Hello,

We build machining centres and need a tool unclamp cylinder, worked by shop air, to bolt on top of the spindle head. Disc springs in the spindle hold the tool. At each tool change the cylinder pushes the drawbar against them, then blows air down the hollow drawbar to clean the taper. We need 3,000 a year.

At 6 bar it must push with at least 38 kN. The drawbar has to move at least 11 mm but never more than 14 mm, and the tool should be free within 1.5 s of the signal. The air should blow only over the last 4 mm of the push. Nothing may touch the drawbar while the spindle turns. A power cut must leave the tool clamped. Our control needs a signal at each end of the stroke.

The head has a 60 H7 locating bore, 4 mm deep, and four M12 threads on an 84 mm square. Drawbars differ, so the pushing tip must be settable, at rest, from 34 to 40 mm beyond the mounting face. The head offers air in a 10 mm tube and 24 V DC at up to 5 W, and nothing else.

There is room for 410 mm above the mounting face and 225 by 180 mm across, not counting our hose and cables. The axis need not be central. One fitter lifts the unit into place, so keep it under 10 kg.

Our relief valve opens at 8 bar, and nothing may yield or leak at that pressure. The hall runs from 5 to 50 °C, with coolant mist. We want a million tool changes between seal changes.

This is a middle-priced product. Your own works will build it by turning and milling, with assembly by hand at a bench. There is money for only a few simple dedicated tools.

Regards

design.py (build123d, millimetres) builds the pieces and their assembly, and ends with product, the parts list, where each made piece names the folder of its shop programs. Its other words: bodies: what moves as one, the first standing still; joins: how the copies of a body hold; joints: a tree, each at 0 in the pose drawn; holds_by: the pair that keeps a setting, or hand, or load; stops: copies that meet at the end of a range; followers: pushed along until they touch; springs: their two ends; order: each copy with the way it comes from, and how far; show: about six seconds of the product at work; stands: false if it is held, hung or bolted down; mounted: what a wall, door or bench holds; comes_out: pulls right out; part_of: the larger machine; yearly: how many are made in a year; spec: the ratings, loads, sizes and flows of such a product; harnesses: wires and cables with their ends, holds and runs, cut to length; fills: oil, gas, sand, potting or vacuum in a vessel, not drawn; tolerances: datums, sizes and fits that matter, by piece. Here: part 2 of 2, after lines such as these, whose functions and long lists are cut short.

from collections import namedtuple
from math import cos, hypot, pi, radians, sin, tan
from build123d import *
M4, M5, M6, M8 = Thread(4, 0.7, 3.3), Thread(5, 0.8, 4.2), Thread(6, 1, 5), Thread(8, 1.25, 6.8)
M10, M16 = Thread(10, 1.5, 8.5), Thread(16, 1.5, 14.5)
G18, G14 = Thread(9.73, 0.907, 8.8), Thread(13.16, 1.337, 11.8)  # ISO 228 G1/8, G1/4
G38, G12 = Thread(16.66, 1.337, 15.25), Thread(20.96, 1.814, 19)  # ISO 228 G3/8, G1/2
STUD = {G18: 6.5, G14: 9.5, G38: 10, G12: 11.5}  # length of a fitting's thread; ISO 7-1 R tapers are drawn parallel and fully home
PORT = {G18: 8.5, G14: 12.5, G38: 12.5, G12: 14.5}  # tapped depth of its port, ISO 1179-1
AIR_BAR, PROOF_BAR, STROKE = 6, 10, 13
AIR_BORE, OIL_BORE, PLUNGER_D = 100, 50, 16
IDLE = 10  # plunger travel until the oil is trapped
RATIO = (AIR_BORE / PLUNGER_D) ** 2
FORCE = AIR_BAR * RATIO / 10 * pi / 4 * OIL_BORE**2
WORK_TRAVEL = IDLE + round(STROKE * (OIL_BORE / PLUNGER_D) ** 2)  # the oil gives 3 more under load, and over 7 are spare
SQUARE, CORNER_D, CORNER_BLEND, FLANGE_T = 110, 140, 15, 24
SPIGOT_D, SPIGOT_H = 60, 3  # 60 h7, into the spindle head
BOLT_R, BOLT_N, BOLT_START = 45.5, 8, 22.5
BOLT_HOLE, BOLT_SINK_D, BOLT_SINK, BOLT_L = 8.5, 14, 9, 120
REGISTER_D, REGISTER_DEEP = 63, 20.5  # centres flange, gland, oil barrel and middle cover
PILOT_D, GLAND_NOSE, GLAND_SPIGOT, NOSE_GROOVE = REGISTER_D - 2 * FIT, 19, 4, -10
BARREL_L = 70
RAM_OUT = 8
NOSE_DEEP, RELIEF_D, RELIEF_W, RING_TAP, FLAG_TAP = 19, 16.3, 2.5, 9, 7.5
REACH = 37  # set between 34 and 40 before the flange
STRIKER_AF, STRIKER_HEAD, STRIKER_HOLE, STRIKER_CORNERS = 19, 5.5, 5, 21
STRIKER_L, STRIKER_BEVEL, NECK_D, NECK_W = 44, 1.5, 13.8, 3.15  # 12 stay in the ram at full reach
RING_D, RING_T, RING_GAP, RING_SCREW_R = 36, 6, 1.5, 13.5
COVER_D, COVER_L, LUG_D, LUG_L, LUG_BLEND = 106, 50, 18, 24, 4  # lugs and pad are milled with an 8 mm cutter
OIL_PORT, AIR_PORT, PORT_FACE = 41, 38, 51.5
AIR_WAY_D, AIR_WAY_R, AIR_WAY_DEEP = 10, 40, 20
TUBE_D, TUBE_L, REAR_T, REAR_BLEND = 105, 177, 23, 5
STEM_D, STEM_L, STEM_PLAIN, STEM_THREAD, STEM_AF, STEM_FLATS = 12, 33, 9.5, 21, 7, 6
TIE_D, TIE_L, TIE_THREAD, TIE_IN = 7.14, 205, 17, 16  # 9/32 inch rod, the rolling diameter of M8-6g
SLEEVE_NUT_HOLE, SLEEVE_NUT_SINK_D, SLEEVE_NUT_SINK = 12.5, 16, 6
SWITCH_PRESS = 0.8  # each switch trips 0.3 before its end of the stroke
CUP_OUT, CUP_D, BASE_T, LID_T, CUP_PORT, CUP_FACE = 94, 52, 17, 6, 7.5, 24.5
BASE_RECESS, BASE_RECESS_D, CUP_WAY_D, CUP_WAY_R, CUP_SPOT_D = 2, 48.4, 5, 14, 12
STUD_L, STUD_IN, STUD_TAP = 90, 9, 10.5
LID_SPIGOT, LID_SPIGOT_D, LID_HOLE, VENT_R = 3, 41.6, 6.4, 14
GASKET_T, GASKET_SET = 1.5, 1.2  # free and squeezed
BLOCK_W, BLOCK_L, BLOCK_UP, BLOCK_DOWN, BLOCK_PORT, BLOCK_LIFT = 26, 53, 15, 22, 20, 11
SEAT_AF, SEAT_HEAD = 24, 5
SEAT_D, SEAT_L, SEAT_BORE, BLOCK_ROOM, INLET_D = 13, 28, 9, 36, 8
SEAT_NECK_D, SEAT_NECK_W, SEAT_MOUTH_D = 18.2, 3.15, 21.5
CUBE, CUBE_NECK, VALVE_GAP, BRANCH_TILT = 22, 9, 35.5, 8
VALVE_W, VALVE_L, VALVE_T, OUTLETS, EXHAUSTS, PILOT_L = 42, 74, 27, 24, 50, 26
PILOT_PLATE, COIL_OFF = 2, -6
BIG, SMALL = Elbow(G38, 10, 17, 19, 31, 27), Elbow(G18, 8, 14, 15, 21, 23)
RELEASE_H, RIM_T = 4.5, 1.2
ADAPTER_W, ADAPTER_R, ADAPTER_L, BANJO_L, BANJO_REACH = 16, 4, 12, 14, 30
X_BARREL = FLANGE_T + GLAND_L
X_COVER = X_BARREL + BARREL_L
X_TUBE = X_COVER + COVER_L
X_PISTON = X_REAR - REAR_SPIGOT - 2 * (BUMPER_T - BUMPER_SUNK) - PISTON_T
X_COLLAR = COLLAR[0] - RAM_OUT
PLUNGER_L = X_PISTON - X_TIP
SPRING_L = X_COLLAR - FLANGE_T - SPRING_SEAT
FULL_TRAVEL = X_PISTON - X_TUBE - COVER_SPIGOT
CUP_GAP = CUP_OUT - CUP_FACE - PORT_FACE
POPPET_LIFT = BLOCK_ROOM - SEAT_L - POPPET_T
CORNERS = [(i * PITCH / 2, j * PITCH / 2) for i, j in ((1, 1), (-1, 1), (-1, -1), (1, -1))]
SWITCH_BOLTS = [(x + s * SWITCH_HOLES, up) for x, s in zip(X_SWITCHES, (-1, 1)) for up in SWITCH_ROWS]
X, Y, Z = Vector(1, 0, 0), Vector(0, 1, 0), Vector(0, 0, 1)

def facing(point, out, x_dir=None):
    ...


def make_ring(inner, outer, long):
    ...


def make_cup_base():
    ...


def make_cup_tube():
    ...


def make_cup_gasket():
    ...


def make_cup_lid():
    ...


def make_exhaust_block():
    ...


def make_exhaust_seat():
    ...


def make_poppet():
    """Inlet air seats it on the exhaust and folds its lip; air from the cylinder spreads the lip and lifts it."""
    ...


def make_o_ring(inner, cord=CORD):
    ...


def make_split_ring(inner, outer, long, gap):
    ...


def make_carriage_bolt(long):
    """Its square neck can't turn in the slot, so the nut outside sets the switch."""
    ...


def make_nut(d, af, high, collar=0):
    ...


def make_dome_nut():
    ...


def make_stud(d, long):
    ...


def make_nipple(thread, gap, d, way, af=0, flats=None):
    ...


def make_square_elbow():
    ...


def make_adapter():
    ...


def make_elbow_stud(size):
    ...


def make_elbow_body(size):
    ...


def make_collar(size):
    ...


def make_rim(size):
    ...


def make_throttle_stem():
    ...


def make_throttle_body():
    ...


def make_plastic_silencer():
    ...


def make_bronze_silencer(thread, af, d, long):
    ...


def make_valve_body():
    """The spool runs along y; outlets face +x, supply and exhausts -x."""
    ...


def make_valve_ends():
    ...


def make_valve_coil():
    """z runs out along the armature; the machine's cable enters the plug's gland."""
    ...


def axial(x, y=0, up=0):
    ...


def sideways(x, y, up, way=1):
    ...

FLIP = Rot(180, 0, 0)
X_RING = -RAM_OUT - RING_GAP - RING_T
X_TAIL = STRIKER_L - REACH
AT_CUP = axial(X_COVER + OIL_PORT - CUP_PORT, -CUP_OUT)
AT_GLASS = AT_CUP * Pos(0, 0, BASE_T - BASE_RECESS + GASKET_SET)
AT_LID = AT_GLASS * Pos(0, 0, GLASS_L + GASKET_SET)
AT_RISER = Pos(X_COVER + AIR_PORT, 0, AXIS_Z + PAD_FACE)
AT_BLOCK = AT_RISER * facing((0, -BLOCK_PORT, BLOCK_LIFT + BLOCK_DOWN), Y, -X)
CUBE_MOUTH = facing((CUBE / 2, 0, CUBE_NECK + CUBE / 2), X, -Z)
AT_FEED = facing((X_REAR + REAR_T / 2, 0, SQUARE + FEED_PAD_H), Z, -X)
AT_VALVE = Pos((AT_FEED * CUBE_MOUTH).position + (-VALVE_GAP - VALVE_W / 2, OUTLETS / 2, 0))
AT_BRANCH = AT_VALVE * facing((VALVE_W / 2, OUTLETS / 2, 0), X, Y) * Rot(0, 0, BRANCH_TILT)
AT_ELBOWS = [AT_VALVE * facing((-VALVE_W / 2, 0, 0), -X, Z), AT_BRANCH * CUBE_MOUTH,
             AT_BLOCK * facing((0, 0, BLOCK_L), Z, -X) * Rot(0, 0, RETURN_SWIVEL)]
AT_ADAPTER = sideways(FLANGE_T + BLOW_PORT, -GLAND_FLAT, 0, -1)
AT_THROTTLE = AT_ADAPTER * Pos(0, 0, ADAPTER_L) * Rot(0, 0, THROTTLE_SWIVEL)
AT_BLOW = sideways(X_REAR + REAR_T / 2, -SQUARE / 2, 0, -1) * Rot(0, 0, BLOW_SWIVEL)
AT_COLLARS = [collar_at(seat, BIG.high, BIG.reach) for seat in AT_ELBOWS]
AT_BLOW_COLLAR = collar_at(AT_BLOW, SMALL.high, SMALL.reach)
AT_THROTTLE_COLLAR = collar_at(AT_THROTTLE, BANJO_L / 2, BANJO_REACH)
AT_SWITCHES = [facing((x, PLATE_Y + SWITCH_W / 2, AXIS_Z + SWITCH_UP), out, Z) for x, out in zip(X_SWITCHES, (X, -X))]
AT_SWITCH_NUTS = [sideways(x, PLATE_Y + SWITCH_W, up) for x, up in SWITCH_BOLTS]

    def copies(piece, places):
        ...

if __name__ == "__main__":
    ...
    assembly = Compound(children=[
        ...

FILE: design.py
        *copies(make_carriage_bolt(25), [sideways(x, SQUARE / 2, up, -1) for x, up in SWITCH_BOLTS]),  # Slot screw
        *copies(make_split_ring(4.1, 7.6, 0.9, 0.3), AT_SWITCH_NUTS),  # Switch washer
        *copies(Pos(0, 0, 0.9) * make_nut(M4.d, 7, 3.2), AT_SWITCH_NUTS),  # Switch nut

        sideways(X_COVER + OIL_PORT, -PORT_FACE, 0, -1) * make_nipple(G18, CUP_GAP, 11.8, 5, 17, (9, 15)),  # Cup nipple-1
        AT_CUP * make_cup_base(),  # Cup base-1
        AT_GLASS * make_cup_tube(),  # Cup tube-1
        *copies(make_cup_gasket(), [at * Pos(0, 0, -(GASKET_T + GASKET_SET) / 2) for at in (AT_GLASS, AT_LID)]),  # Cup gasket
        AT_LID * make_cup_lid(),  # Cup lid-1
        AT_CUP * Pos(0, 0, BASE_T - BASE_RECESS - STUD_IN + STUD_L) * make_stud(M6.d, STUD_L),  # Cup stud-1
        AT_LID * Pos(0, 0, LID_T) * make_ring(6.7, 11, 1),  # Bonded seal-1
        AT_LID * Pos(0, 0, LID_T + 1) * make_dome_nut(),  # Cup nut-1
        AT_LID * Pos(-VENT_R, 0, LID_T) * make_bronze_silencer(G18, 12, 10, 8),  # Filler breather-1

        AT_RISER * make_nipple(G38, BLOCK_LIFT, 18, AIR_WAY_D, 19, (2.5, 8.5)),  # Riser nipple-1
        AT_BLOCK * make_exhaust_block(),  # Exhaust block-1
        AT_BLOCK * Rot(0, 0, 30) * make_exhaust_seat(),  # Exhaust seat-1
        AT_BLOCK * Pos(0, 0, SEAT_NECK_W / 2) * make_o_ring(18, 2),  # Seat O-ring-1
        AT_BLOCK * Pos(0, 0, SEAT_L) * make_poppet(),  # Poppet-1
        AT_BLOCK * Pos(0, 0, -SEAT_HEAD) * FLIP * make_bronze_silencer(G14, 16, 14, 27),  # Bronze silencer-1

        *copies(make_square_elbow(), [AT_FEED, AT_BRANCH]),  # Square elbow
        AT_FEED * CUBE_MOUTH * make_nipple(G38, VALVE_GAP, 17.2, AIR_WAY_D),  # Valve nipple-1
        AT_VALVE * make_valve_body(),  # Valve body-1
        AT_VALVE * make_valve_ends(),  # Valve ends-1
        AT_VALVE * facing((COIL_OFF, -VALVE_L / 2 - PILOT_L - PILOT_PLATE, 0), -Y, X) * make_valve_coil(),  # Valve coil-1
        *copies(make_plastic_silencer(), [AT_VALVE * facing((-VALVE_W / 2, s * EXHAUSTS / 2, 0), -X, Y) for s in (1, -1)]),  # Plastic silencer
        *copies(make_elbow_stud(BIG), AT_ELBOWS),  # Elbow stud
        *copies(make_elbow_body(BIG), AT_ELBOWS),  # Elbow body
        *copies(make_collar(BIG), AT_COLLARS),  # Elbow collar
        *copies(make_rim(BIG), AT_COLLARS),  # Elbow rim
        AT_BLOW * make_elbow_stud(SMALL),  # Blow elbow stud-1
        AT_BLOW * make_elbow_body(SMALL),  # Blow elbow body-1
        AT_BLOW_COLLAR * make_collar(SMALL),  # Blow elbow collar-1
        AT_BLOW_COLLAR * make_rim(SMALL),  # Blow elbow rim-1
        AT_ADAPTER * make_adapter(),  # Port adapter-1
        AT_THROTTLE * make_throttle_stem(),  # Throttle stem-1
        AT_THROTTLE * make_throttle_body(),  # Throttle body-1
        AT_THROTTLE_COLLAR * make_collar(SMALL),  # Throttle collar-1
        AT_THROTTLE_COLLAR * make_rim(SMALL),  # Throttle rim-1
    ])


def made(name, material, finish, *threads):
    return {name: {"folder": name.lower().replace(" ", "_"), "material": material, "finish": finish, "threads": list(threads)}}


def unit(name, material, finish, *threads, **more):
    return {"bought": name, "material": material, "finish": finish, "threads": list(threads), **more}


def male(thread, at=(0, 0, 0), way=-Z, long=None):
    return {"male": True, "d": thread.d, "pitch": thread.pitch, "from": at, "to": Vector(at) + way * (long or STUD[thread])}


def female(thread, at, way, long=None):
    return male(thread, at, way, long or PORT[thread]) | {"male": False}


def each(name, count):
    return [f"{name}-{k + 1}" for k in range(count)]


def put(names, way=None, travel=30):
    return {"put": [names] if isinstance(names, str) else names} | ({"from": way, "travel": travel} if way else {})


def group(name, *steps):
    return {"group": name, "steps": list(steps)}


def out_of(place):
    return place.z_axis.direction


def mouth(collar, inside=0):
    return (collar * Pos(0, 0, RELEASE_H - inside)).position


def hose(name, kind, d, colour, ends, *run):
    return {"name": name,
            "ends": {key: {"on": on, "by": "fitting", "at": mouth(at, 2 * d - 2), "out": out_of(at)} for key, (on, at) in zip("ab", ends)},
            "runs": [["a", *run, "b"]],
            "cables": [{"kind": kind, "d": d, "colour": colour, "from": "a", "to": "b"}]}


def slide(name, at, axis, span, **more):
    return {"name": name, "type": "slide", "on": "frame", "moves": name, "at": at.position, "axis": axis, "range": span, **more}


VALVE = "pneumatic solenoid valve 5/2, G3/8, 24 V DC 3 W, with plug"
SWITCH = "limit switch, long panel plunger, trips at 0.5 mm, overtravel 5.5 mm, 15 A 250 V, with terminal cover"
ELBOW = "long push-in elbow R3/8, taper thread with sealant, O-ring swivel, 10 mm tube, 10 bar"
BLOW_ELBOW = "long push-in elbow R1/8, taper thread with sealant, O-ring swivel, 8 mm tube, 10 bar"
THROTTLE = "banjo needle throttle R1/8, taper thread with sealant, push-in 8 mm tube, 10 bar"

product = {
    "name": "Air-over-oil spindle unclamp cylinder",
    "yearly": 3000,
    "part_of": "machining centre spindle head",
    "stands": False,
    "mounted": ["Flange-1"],
    "pieces": {
        **made("Flange", "aluminium 6061-T6", "black anodised"),
        **made("Gland", "aluminium 6061-T6", "aluminium"),
        **made("Oil barrel", "structural steel S355", "zinc steel"),
        **made("Stroke sleeve", "aluminium 6061-T6", "aluminium"),
        **made("Middle cover", "aluminium 6061-T6", "black anodised", *[female(M8, (*p, COVER_L), -Z, LUG_L) for p in CORNERS]),
        **made("Seal housing", "structural steel S355", "steel"),
        **made("Return spring", "spring steel", "blackened steel"),
        **made("Ram", "steel C45", "blackened steel", female(M16, (0, 0, 0), Z, NOSE_DEEP - RELIEF_W)),
        # Striker and ring are cut from 42CrMo4+QT bar, 30 HRC and 750 MPa yield; the grade is given without its temper
        **made("Striker", "alloy steel 42CrMo4", "blackened steel", male(M16, (0, 0, STRIKER_L), -Z, STRIKER_L - STRIKER_HEAD - NECK_W)),
        **made("Backing ring", "alloy steel 42CrMo4", "blackened steel", female(M16, (0, 0, 0), Z, RING_T)),
        **made("Flag", "structural steel S355", "zinc steel"),
        **made("Plunger", "steel C45", "chrome", male(M10, (0, 0, PLUNGER_L + STEM_L), -Z, STEM_THREAD)),
        **made("Piston", "aluminium 6061-T6", "aluminium"),
        **made("Bumper", "rubber PU", "black rubber"),
        **made("Air barrel", "aluminium 6063-T6", "aluminium"),
        **made("Rear cover", "aluminium 6061-T6", "black anodised"),
        **made("Tie rod", "steel C45", "zinc steel", male(M8, (0, 0, 0), Z, TIE_THREAD), male(M8, (0, 0, TIE_L), -Z, TIE_THREAD)),
        **made("Switch plate", "structural steel S355", "black paint"),
        **made("Cup base", "aluminium 6061-T6", "aluminium", female(M6, (0, 0, BASE_T - BASE_RECESS), -Z, STUD_TAP)),
        **made("Cup tube", "copolyester", "clear"),
        **made("Cup gasket", "rubber NBR", "black rubber"),
        **made("Cup lid", "aluminium 6061-T6", "aluminium"),
        **made("Exhaust block", "aluminium 6061-T6", "black anodised", female(G12, (0, 0, 0), Z)),
        **made("Exhaust seat", "brass C360", "brass", male(G12, way=Z)),
        **made("Poppet", "rubber NBR", "black rubber"),
        # 20 N m: together they clamp 100 kN, against 46 at work and 77 at the proof pressure
        "Oil bolt": unit("socket cap screw M8 x 120, class 8.8, reduced shank 7.2", "steel", "zinc steel", male(M8, (0, 0, -BOLT_L), Z, 28)),
        "Dowel": unit("slotted spring pin 3 x 30, ISO 8752", "spring steel", "blackened steel"),  # 3.4 as sold, drawn nearly shut
        "Ring screw": {"bought": "ISO4762 M5x16", "finish": "blackened steel"},  # 5 N m, with thread lock
        "Plate screw": {"bought": "ISO4762 M5x12", "finish": "blackened steel"},
        "Flag screw": {"bought": "ISO7380 M4x8"},  # fitted with thread lock
        "Slot screw": unit("carriage bolt M4 x 25, small head, square neck, class 4.6", "steel", "blackened steel", male(M4, (0, 0, -25), Z, 14)),
        "Switch nut": {"bought": "ISO4032 M4"},
        "Piston nut": {"bought": "ISO7040 M10"},  # 15 N m
        "Piston washer": {"bought": "ISO7089 M10"},
        "Cup stud": {"bought": "ROD M6x90"},
        "Cup nut": {"bought": "DIN1587 M6"},  # stud and nut are fitted with thread lock
        "Rod O-ring": {"bought": "ORING 40x2.5", "material": "rubber NBR"},
        "Gland O-ring": {"bought": "ORING 59x2.5", "material": "rubber NBR"},
        "Register O-ring": {"bought": "ORING 63x2.5", "material": "rubber NBR"},
        "Housing O-ring": {"bought": "ORING 46x2.5", "material": "rubber NBR"},
        "Plunger O-ring": {"bought": "ORING 16x2.5", "material": "rubber NBR"},
        "Barrel O-ring": {"bought": "ORING 96x2.5", "material": "rubber NBR"},
        "Stem O-ring": {"bought": "ORING 12x1.5", "material": "rubber NBR"},
        "Seat O-ring": {"bought": "ORING 18x2", "material": "rubber NBR"},
        "Piston seal": {"bought": "ORING 93x4", "material": "rubber NBR"},
        "Ram seal": unit("hydraulic piston seal 50 x 40 x 7, polyurethane u-cup, sliding outer lip, 400 bar", "rubber PU", "blue"),
        "Pressure seal": unit("hydraulic rod seal 16 x 24 x 5, polyurethane u-cup, 400 bar", "rubber PU", "blue"),
        # The split rings are sprung into their grooves
        "Rod wear ring": unit("split wear ring 40 x 44 x 7.8", "PTFE", "brown plastic", flexible=True),
        "Ram wear ring": unit("split wear ring 46 x 50 x 4.8", "PTFE", "brown plastic", flexible=True),
        "Piston wear ring": unit("split wear ring 96 x 100 x 4", "PTFE", "brown plastic", flexible=True),
        "Back-up ring": unit("scarf-cut back-up ring 46 x 50 x 1.4", "PTFE", "white plastic", flexible=True),
        "Spring washer": unit("spring lock washer M5, DIN 7980, square section, 5.1 x 8.8 x 1.6", "spring steel", "blackened steel"),
        "Plate washer": unit("spring lock washer M5, DIN 127 B, 5.1 x 9.2 x 1.2", "spring steel", "blackened steel"),
        "Switch washer": unit("spring lock washer M4, DIN 127 B, 4.1 x 7.6 x 0.9", "spring steel", "zinc steel"),
        "Bonded seal": unit("bonded seal M6, 6.7 x 11 x 1, nitrile, 400 bar", "steel", "zinc steel"),
        "Sleeve nut": unit("cylinder tie-rod sleeve nut M8, socket 8", "steel", "zinc steel", female(M8, (0, 0, 0), -Z, REAR_T - SLEEVE_NUT_SINK)),
        "Limit switch": unit(SWITCH, "PBT", "#b9b9b4 plastic", grams=45),
        "Switch cover": unit(SWITCH, "PVC", "black plastic", grams=12),
        "Switch plunger": unit(SWITCH, "stainless steel", "nickel"),
        "Cup nipple": unit("long hexagon nipple R1/8, taper threads with sealant", "steel", "zinc steel", male(G18), male(G18, (0, 0, CUP_GAP), Z)),
        "Riser nipple": unit("long hexagon nipple R3/8, taper threads with sealant", "steel", "blackened steel", male(G38), male(G38, (0, 0, BLOCK_LIFT), Z)),
        "Valve nipple": unit("barrel nipple R3/8, taper threads with sealant", "brass", "nickel", male(G38), male(G38, (0, 0, VALVE_GAP), Z)),
        "Square elbow": unit("square street elbow R3/8, taper thread with sealant", "brass", "nickel", male(G38), female(G38, CUBE_MOUTH.position, -X)),
        "Port adapter": unit("square port extension R1/8, taper thread with sealant", "brass", "nickel", male(G18), female(G18, (0, 0, ADAPTER_L), -Z)),
        "Filler breather": unit("closable breather vent plug R1/8, taper thread with sealant", "brass", "nickel", male(G18)),
        "Bronze silencer": unit("sintered bronze silencer R1/4, taper thread", "bronze", "#d9a066 paint", male(G14)),
        "Plastic silencer": unit("porous plastic silencer G1/4", "HDPE", "#ff9410 plastic", male(G14)),
        "Valve body": unit(VALVE, "aluminium", "#ddd5cc paint", female(G38, (-VALVE_W / 2, 0, 0), X),
                           *[female(G38, (VALVE_W / 2, s * OUTLETS / 2, 0), -X) for s in (1, -1)],
                           *[female(G14, (-VALVE_W / 2, s * EXHAUSTS / 2, 0), X) for s in (1, -1)], grams=190),
        "Valve ends": unit(VALVE, "PA6", "black plastic", grams=35),
        "Valve coil": unit(VALVE, "PA6 over copper", "black plastic", grams=85),
        "Elbow stud": unit(ELBOW, "brass", "brass", male(G38)),
        "Elbow body": unit(ELBOW, "PBT", "black plastic"),
        "Elbow collar": unit(ELBOW, "POM", "#2450d8 plastic"),
        "Elbow rim": unit(ELBOW, "brass", "nickel"),
        "Blow elbow stud": unit(BLOW_ELBOW, "brass", "brass", male(G18)),
        "Blow elbow body": unit(BLOW_ELBOW, "PBT", "black plastic"),
        "Blow elbow collar": unit(BLOW_ELBOW, "POM", "#2450d8 plastic"),
        "Blow elbow rim": unit(BLOW_ELBOW, "brass", "nickel"),
        "Throttle stem": unit(THROTTLE, "brass", "nickel", male(G18)),
        "Throttle body": unit(THROTTLE, "PBT", "black plastic"),
        "Throttle collar": unit(THROTTLE, "POM", "#2450d8 plastic"),
        "Throttle rim": unit(THROTTLE, "brass", "nickel"),
    },
    "bodies": {
        "frame": ["Flange-1"],
        "ram": ["Ram-1", "Ram seal-1", "Ram wear ring-1", "Backing ring-1", "Flag-1",
                *each("Spring washer", 2), *each("Ring screw", 2), *each("Flag screw", 2)],
        "striker": ["Striker-1"],
        "piston": ["Plunger-1", "Piston-1", "Piston seal-1", "Piston wear ring-1", "Stem O-ring-1", "Piston washer-1", "Piston nut-1", "Bumper-1"],
        "poppet": ["Poppet-1"],
        "unclamped switch": ["Switch plunger-1"],
        "clamped switch": ["Switch plunger-2"],
    },
    "joins": [["Bumper-1", "Piston-1", "press"], ["Bumper-2", "Rear cover-1", "press"], ["Dowel-1", "Gland-1", "press"],
              ["Throttle body-1", "Throttle collar-1", "press"],
              *[["Blow elbow body-1", f"Blow elbow {part}-1", "press"] for part in ("stud", "collar")],
              *[[f"Elbow body-{k}", f"Elbow {part}-{k}", "press"] for k in (1, 2, 3) for part in ("stud", "collar")],
              *[[f"Switch cover-{k}", f"Limit switch-{k}", "press"] for k in (1, 2)]],
    "joints": [
        slide("ram", axial(X_BARREL), -X, [0, STROKE]),
        slide("piston", axial(X_PISTON), -X, [0, FULL_TRAVEL], after={"ram": STROKE}, holds_by="load"),
        slide("poppet", AT_BLOCK * Pos(0, 0, SEAT_L), Y, [0, POPPET_LIFT], holds_by="load"),
        # The switch plungers can go in 6; their ranges are what the flag uses
        slide("unclamped switch", AT_SWITCHES[0], -X, [0, SWITCH_PRESS]),
        slide("clamped switch", AT_SWITCHES[1], X, [-SWITCH_PRESS, 0]),
        {"name": "striker", "type": "screw", "on": "ram", "moves": "striker", "at": axial(0).position, "axis": X, "pitch": M16.pitch,
         "range": [360 * mm / M16.pitch for mm in (X_RING - X_TAIL, NOSE_DEEP - RAM_OUT - X_TAIL)],  # from out of the ring to the floor
         "holds_by": ["Backing ring-1", "Striker-1"], "comes_out": True},
    ],
    "stops": [
        {"joint": "ram", "at": 0, "between": ["Ram-1", "Seal housing-1"]},
        {"joint": "ram", "at": STROKE, "between": ["Ram-1", "Stroke sleeve-1"]},
        {"joint": "piston", "at": 0, "between": ["Bumper-1", "Bumper-2"]},
        {"joint": "piston", "at": FULL_TRAVEL, "between": ["Piston-1", "Middle cover-1"]},  # when the spare travel is used up
        {"joint": "poppet", "at": 0, "between": ["Poppet-1", "Exhaust seat-1"]},
        {"joint": "poppet", "at": POPPET_LIFT, "between": ["Poppet-1", "Exhaust block-1"]},
    ],
    "followers": [{"joint": "unclamped switch", "between": ["Switch plunger-1", "Flag-1"], "toward": -1},
                  {"joint": "clamped switch", "between": ["Switch plunger-2", "Flag-1"], "toward": -1}],
    "springs": [{"copy": "Return spring-1", "from": ["frame", axial(X_COLLAR - SPRING_L).position], "to": ["ram", axial(X_COLLAR).position]}],
    "fills": [{"in": "Cup tube-1", "of": "mineral oil", "litres": 0.06}],  # ram and seal housing hold 0.04 more
    "harnesses": [
        hose("Return hose", "clear PU hose 10x6.5", 10, "clear", [("Elbow body-2", AT_COLLARS[1]), ("Elbow body-3", AT_COLLARS[2])], 158),
        hose("Blow hose", "orange PU hose 8x5", 8, "orange", [("Blow elbow body-1", AT_BLOW_COLLAR), ("Throttle body-1", AT_THROTTLE_COLLAR)],
             303, [268, -71, 76], [207, -69, 84], [152, -66, 79]),
    ],
    "order": [
        put("Flange-1"),
        put("Rod O-ring-1", X),
        group("gland", put("Gland-1"), put("Rod O-ring-3", X), put("Rod O-ring-2", -X), put("Rod wear ring-1", X),
              put("Gland O-ring-1", -X)),
        put("@gland", X),
        put("Dowel-1", X),
        put("Return spring-1", X),
        put("Stroke sleeve-1", X, 50),
        group("ram", put("Ram-1"), put("Ram wear ring-1", X), put("Ram seal-1", X)),
        put("@ram", X, 110),
        put("Oil barrel-1", X, 110),
        group("housing", put("Seal housing-1"), put("Back-up ring-1", -X), put("Housing O-ring-1", -X), put("Pressure seal-1", X)),
        put("@housing", X),  # upright, with the ram's well and seal groove filled with oil
        group("middle cover", put("Middle cover-1"), put("Plunger O-ring-1", X), put("Plunger O-ring-2", X), put("Barrel O-ring-1", X),
              put("Register O-ring-1", -X)),
        put("@middle cover", X, 50),
        put(each("Oil bolt", BOLT_N), -X, 140),
        group("piston", put("Piston-1"), put("Stem O-ring-1", X), put("Piston seal-1", X), put("Piston wear ring-1", -X), put("Bumper-1", X),
              put("Plunger-1", -X, 40), put("Piston washer-1", X), put("Piston nut-1", X)),
        put("@piston", X),
        put("Air barrel-1", X, 200),
        put(each("Tie rod", 4), X),
        group("rear cover", put("Rear cover-1"), put("Barrel O-ring-2", -X), put("Bumper-2", -X)),
        put("@rear cover", X),
        put(each("Sleeve nut", 4), X),
        put("Backing ring-1", -X),
        put(each("Spring washer", 2), -X),
        put(each("Ring screw", 2), -X),  # left slack until the striker is set
        put("Striker-1", -X),
        put("Flag-1", Y, 40),
        put(each("Flag screw", 2), Y),
        put("Cup nipple-1", -Y),
        put("Cup base-1", -Y),
        put("Cup stud-1", X),
        put("Cup gasket-1", X, 90),
        put("Cup tube-1", X, 90),
        put("Cup gasket-2", X),
        put("Cup lid-1", X),
        put("Bonded seal-1", X),
        put("Cup nut-1", X),
        put("Filler breather-1", X),
        put("Riser nipple-1", Z),
        put("Exhaust block-1", Z),
        put("Poppet-1", -Y, 40),
        group("seat", put("Exhaust seat-1"), put("Seat O-ring-1", Y)),
        put("@seat", -Y, 40),
        put("Bronze silencer-1", -Y),
        group("valve", put(["Valve body-1", "Valve ends-1", "Valve coil-1"]), put("Square elbow-2", X), put("Valve nipple-1", X),
              put("Square elbow-1", X)),
        put("@valve", Z),  # screwed in as one, swinging clear above the barrel
        *[put([f"Elbow {part}-{k + 1}" for part in ("stud", "body", "rim", "collar")], out_of(seat), 15) for k, seat in enumerate(AT_ELBOWS)],
        put(each("Plastic silencer", 2), -X),
        put(["Blow elbow stud-1", "Blow elbow body-1", "Blow elbow rim-1", "Blow elbow collar-1"], -Y),
        put("Port adapter-1", -Y),
        put(["Throttle stem-1", "Throttle body-1", "Throttle rim-1", "Throttle collar-1"], -Y),
        group("switches", put("Switch plate-1"),
              *[put([f"{part}-{k}" for part in ("Limit switch", "Switch cover", "Switch plunger")], Y) for k in (1, 2)],
              put(each("Slot screw", 4), -Y), put(each("Switch washer", 4), Y), put(each("Switch nut", 4), Y)),
        put("@switches", Y),
        put(each("Plate washer", 2), Y),
        put(each("Plate screw", 2), Y),
    ],
    "tolerances": {
        "Flange": {"features": [{"at": (SPIGOT_D / 2, 0, -SPIGOT_H / 2), "size": "h7"}]},
        "Oil barrel": {"features": [{"at": (OIL_BORE / 2, 0, BARREL_L), "size": "H8", "ra": 0.2},
                                    {"at": (PILOT_D / 2, 0, BARREL_L + 10), "size": "h8"}]},
        "Middle cover": {"features": [{"at": (REGISTER_D / 2, 0, 10), "size": "H8"}]},
        "Air barrel": {"features": [{"at": (AIR_BORE / 2, 0, TUBE_L / 2), "size": "H9", "ra": 0.4}]},
    },
    "spec": {
        "size": [401, None, 160], "grams": 9000, "volts": 24, "watts": 3, "celsius": [-5, 60],
        "mates": [["Flange-1", "holes 84"], ["Elbow body-1", "push-in 10"], ["Rear cover-1", "G3/8 port"]],
        "work": [{"drive": "ram", "by": "fluid", "out": "ram", "travel": STROKE, "newtons": 45000, "rated": FORCE}],
        "loads": [{"in": "Air barrel-1", "bar": PROOF_BAR}, {"in": "Oil barrel-1", "bar": PROOF_BAR * RATIO},
                  {"on": "Striker-1", "newtons": FORCE, "way": X, "at": axial(-REACH).position}],
        "flows": [
            {"of": "air", "bar": AIR_BAR, "in": (AT_FEED * CUBE_MOUTH * Pos(0, 0, VALVE_GAP)).position, "out": mouth(AT_BLOW_COLLAR, 16), "bore": 4},
            {"of": "air", "bar": AIR_BAR, "in": mouth(AT_THROTTLE_COLLAR, 16), "out": axial(1 - REACH).position,
             "open": {"ram": STROKE}, "shut": {"ram": 0}, "bore": 3},
            {"of": "air", "bar": AIR_BAR, "in": axial(X_TUBE, 0, AIR_WAY_R).position, "out": (AT_BLOCK * Pos(0, 0, -2 * SEAT_HEAD)).position,
             "open": {"poppet": POPPET_LIFT}, "shut": {"poppet": 0}, "bore": 5},
            {"of": "mineral oil", "bar": 0, "in": (AT_GLASS * Pos(CUP_WAY_R, 0, 5)).position, "out": axial(X_COVER).position,
             "open": {"piston": 0}, "shut": {"piston": 2 * IDLE}, "bore": 1},
        ],
    },
    "show": [
        {"move": {"poppet": POPPET_LIFT, "piston": IDLE}, "seconds": 0.5},
        {"move": {"piston": WORK_TRAVEL, "ram": STROKE}, "seconds": 2.5},
        {"move": {"poppet": 0}, "seconds": 0.5},
        {"move": {"piston": IDLE, "ram": 0}, "seconds": 2},
        {"move": {"piston": 0}, "seconds": 0.5},
    ],
}
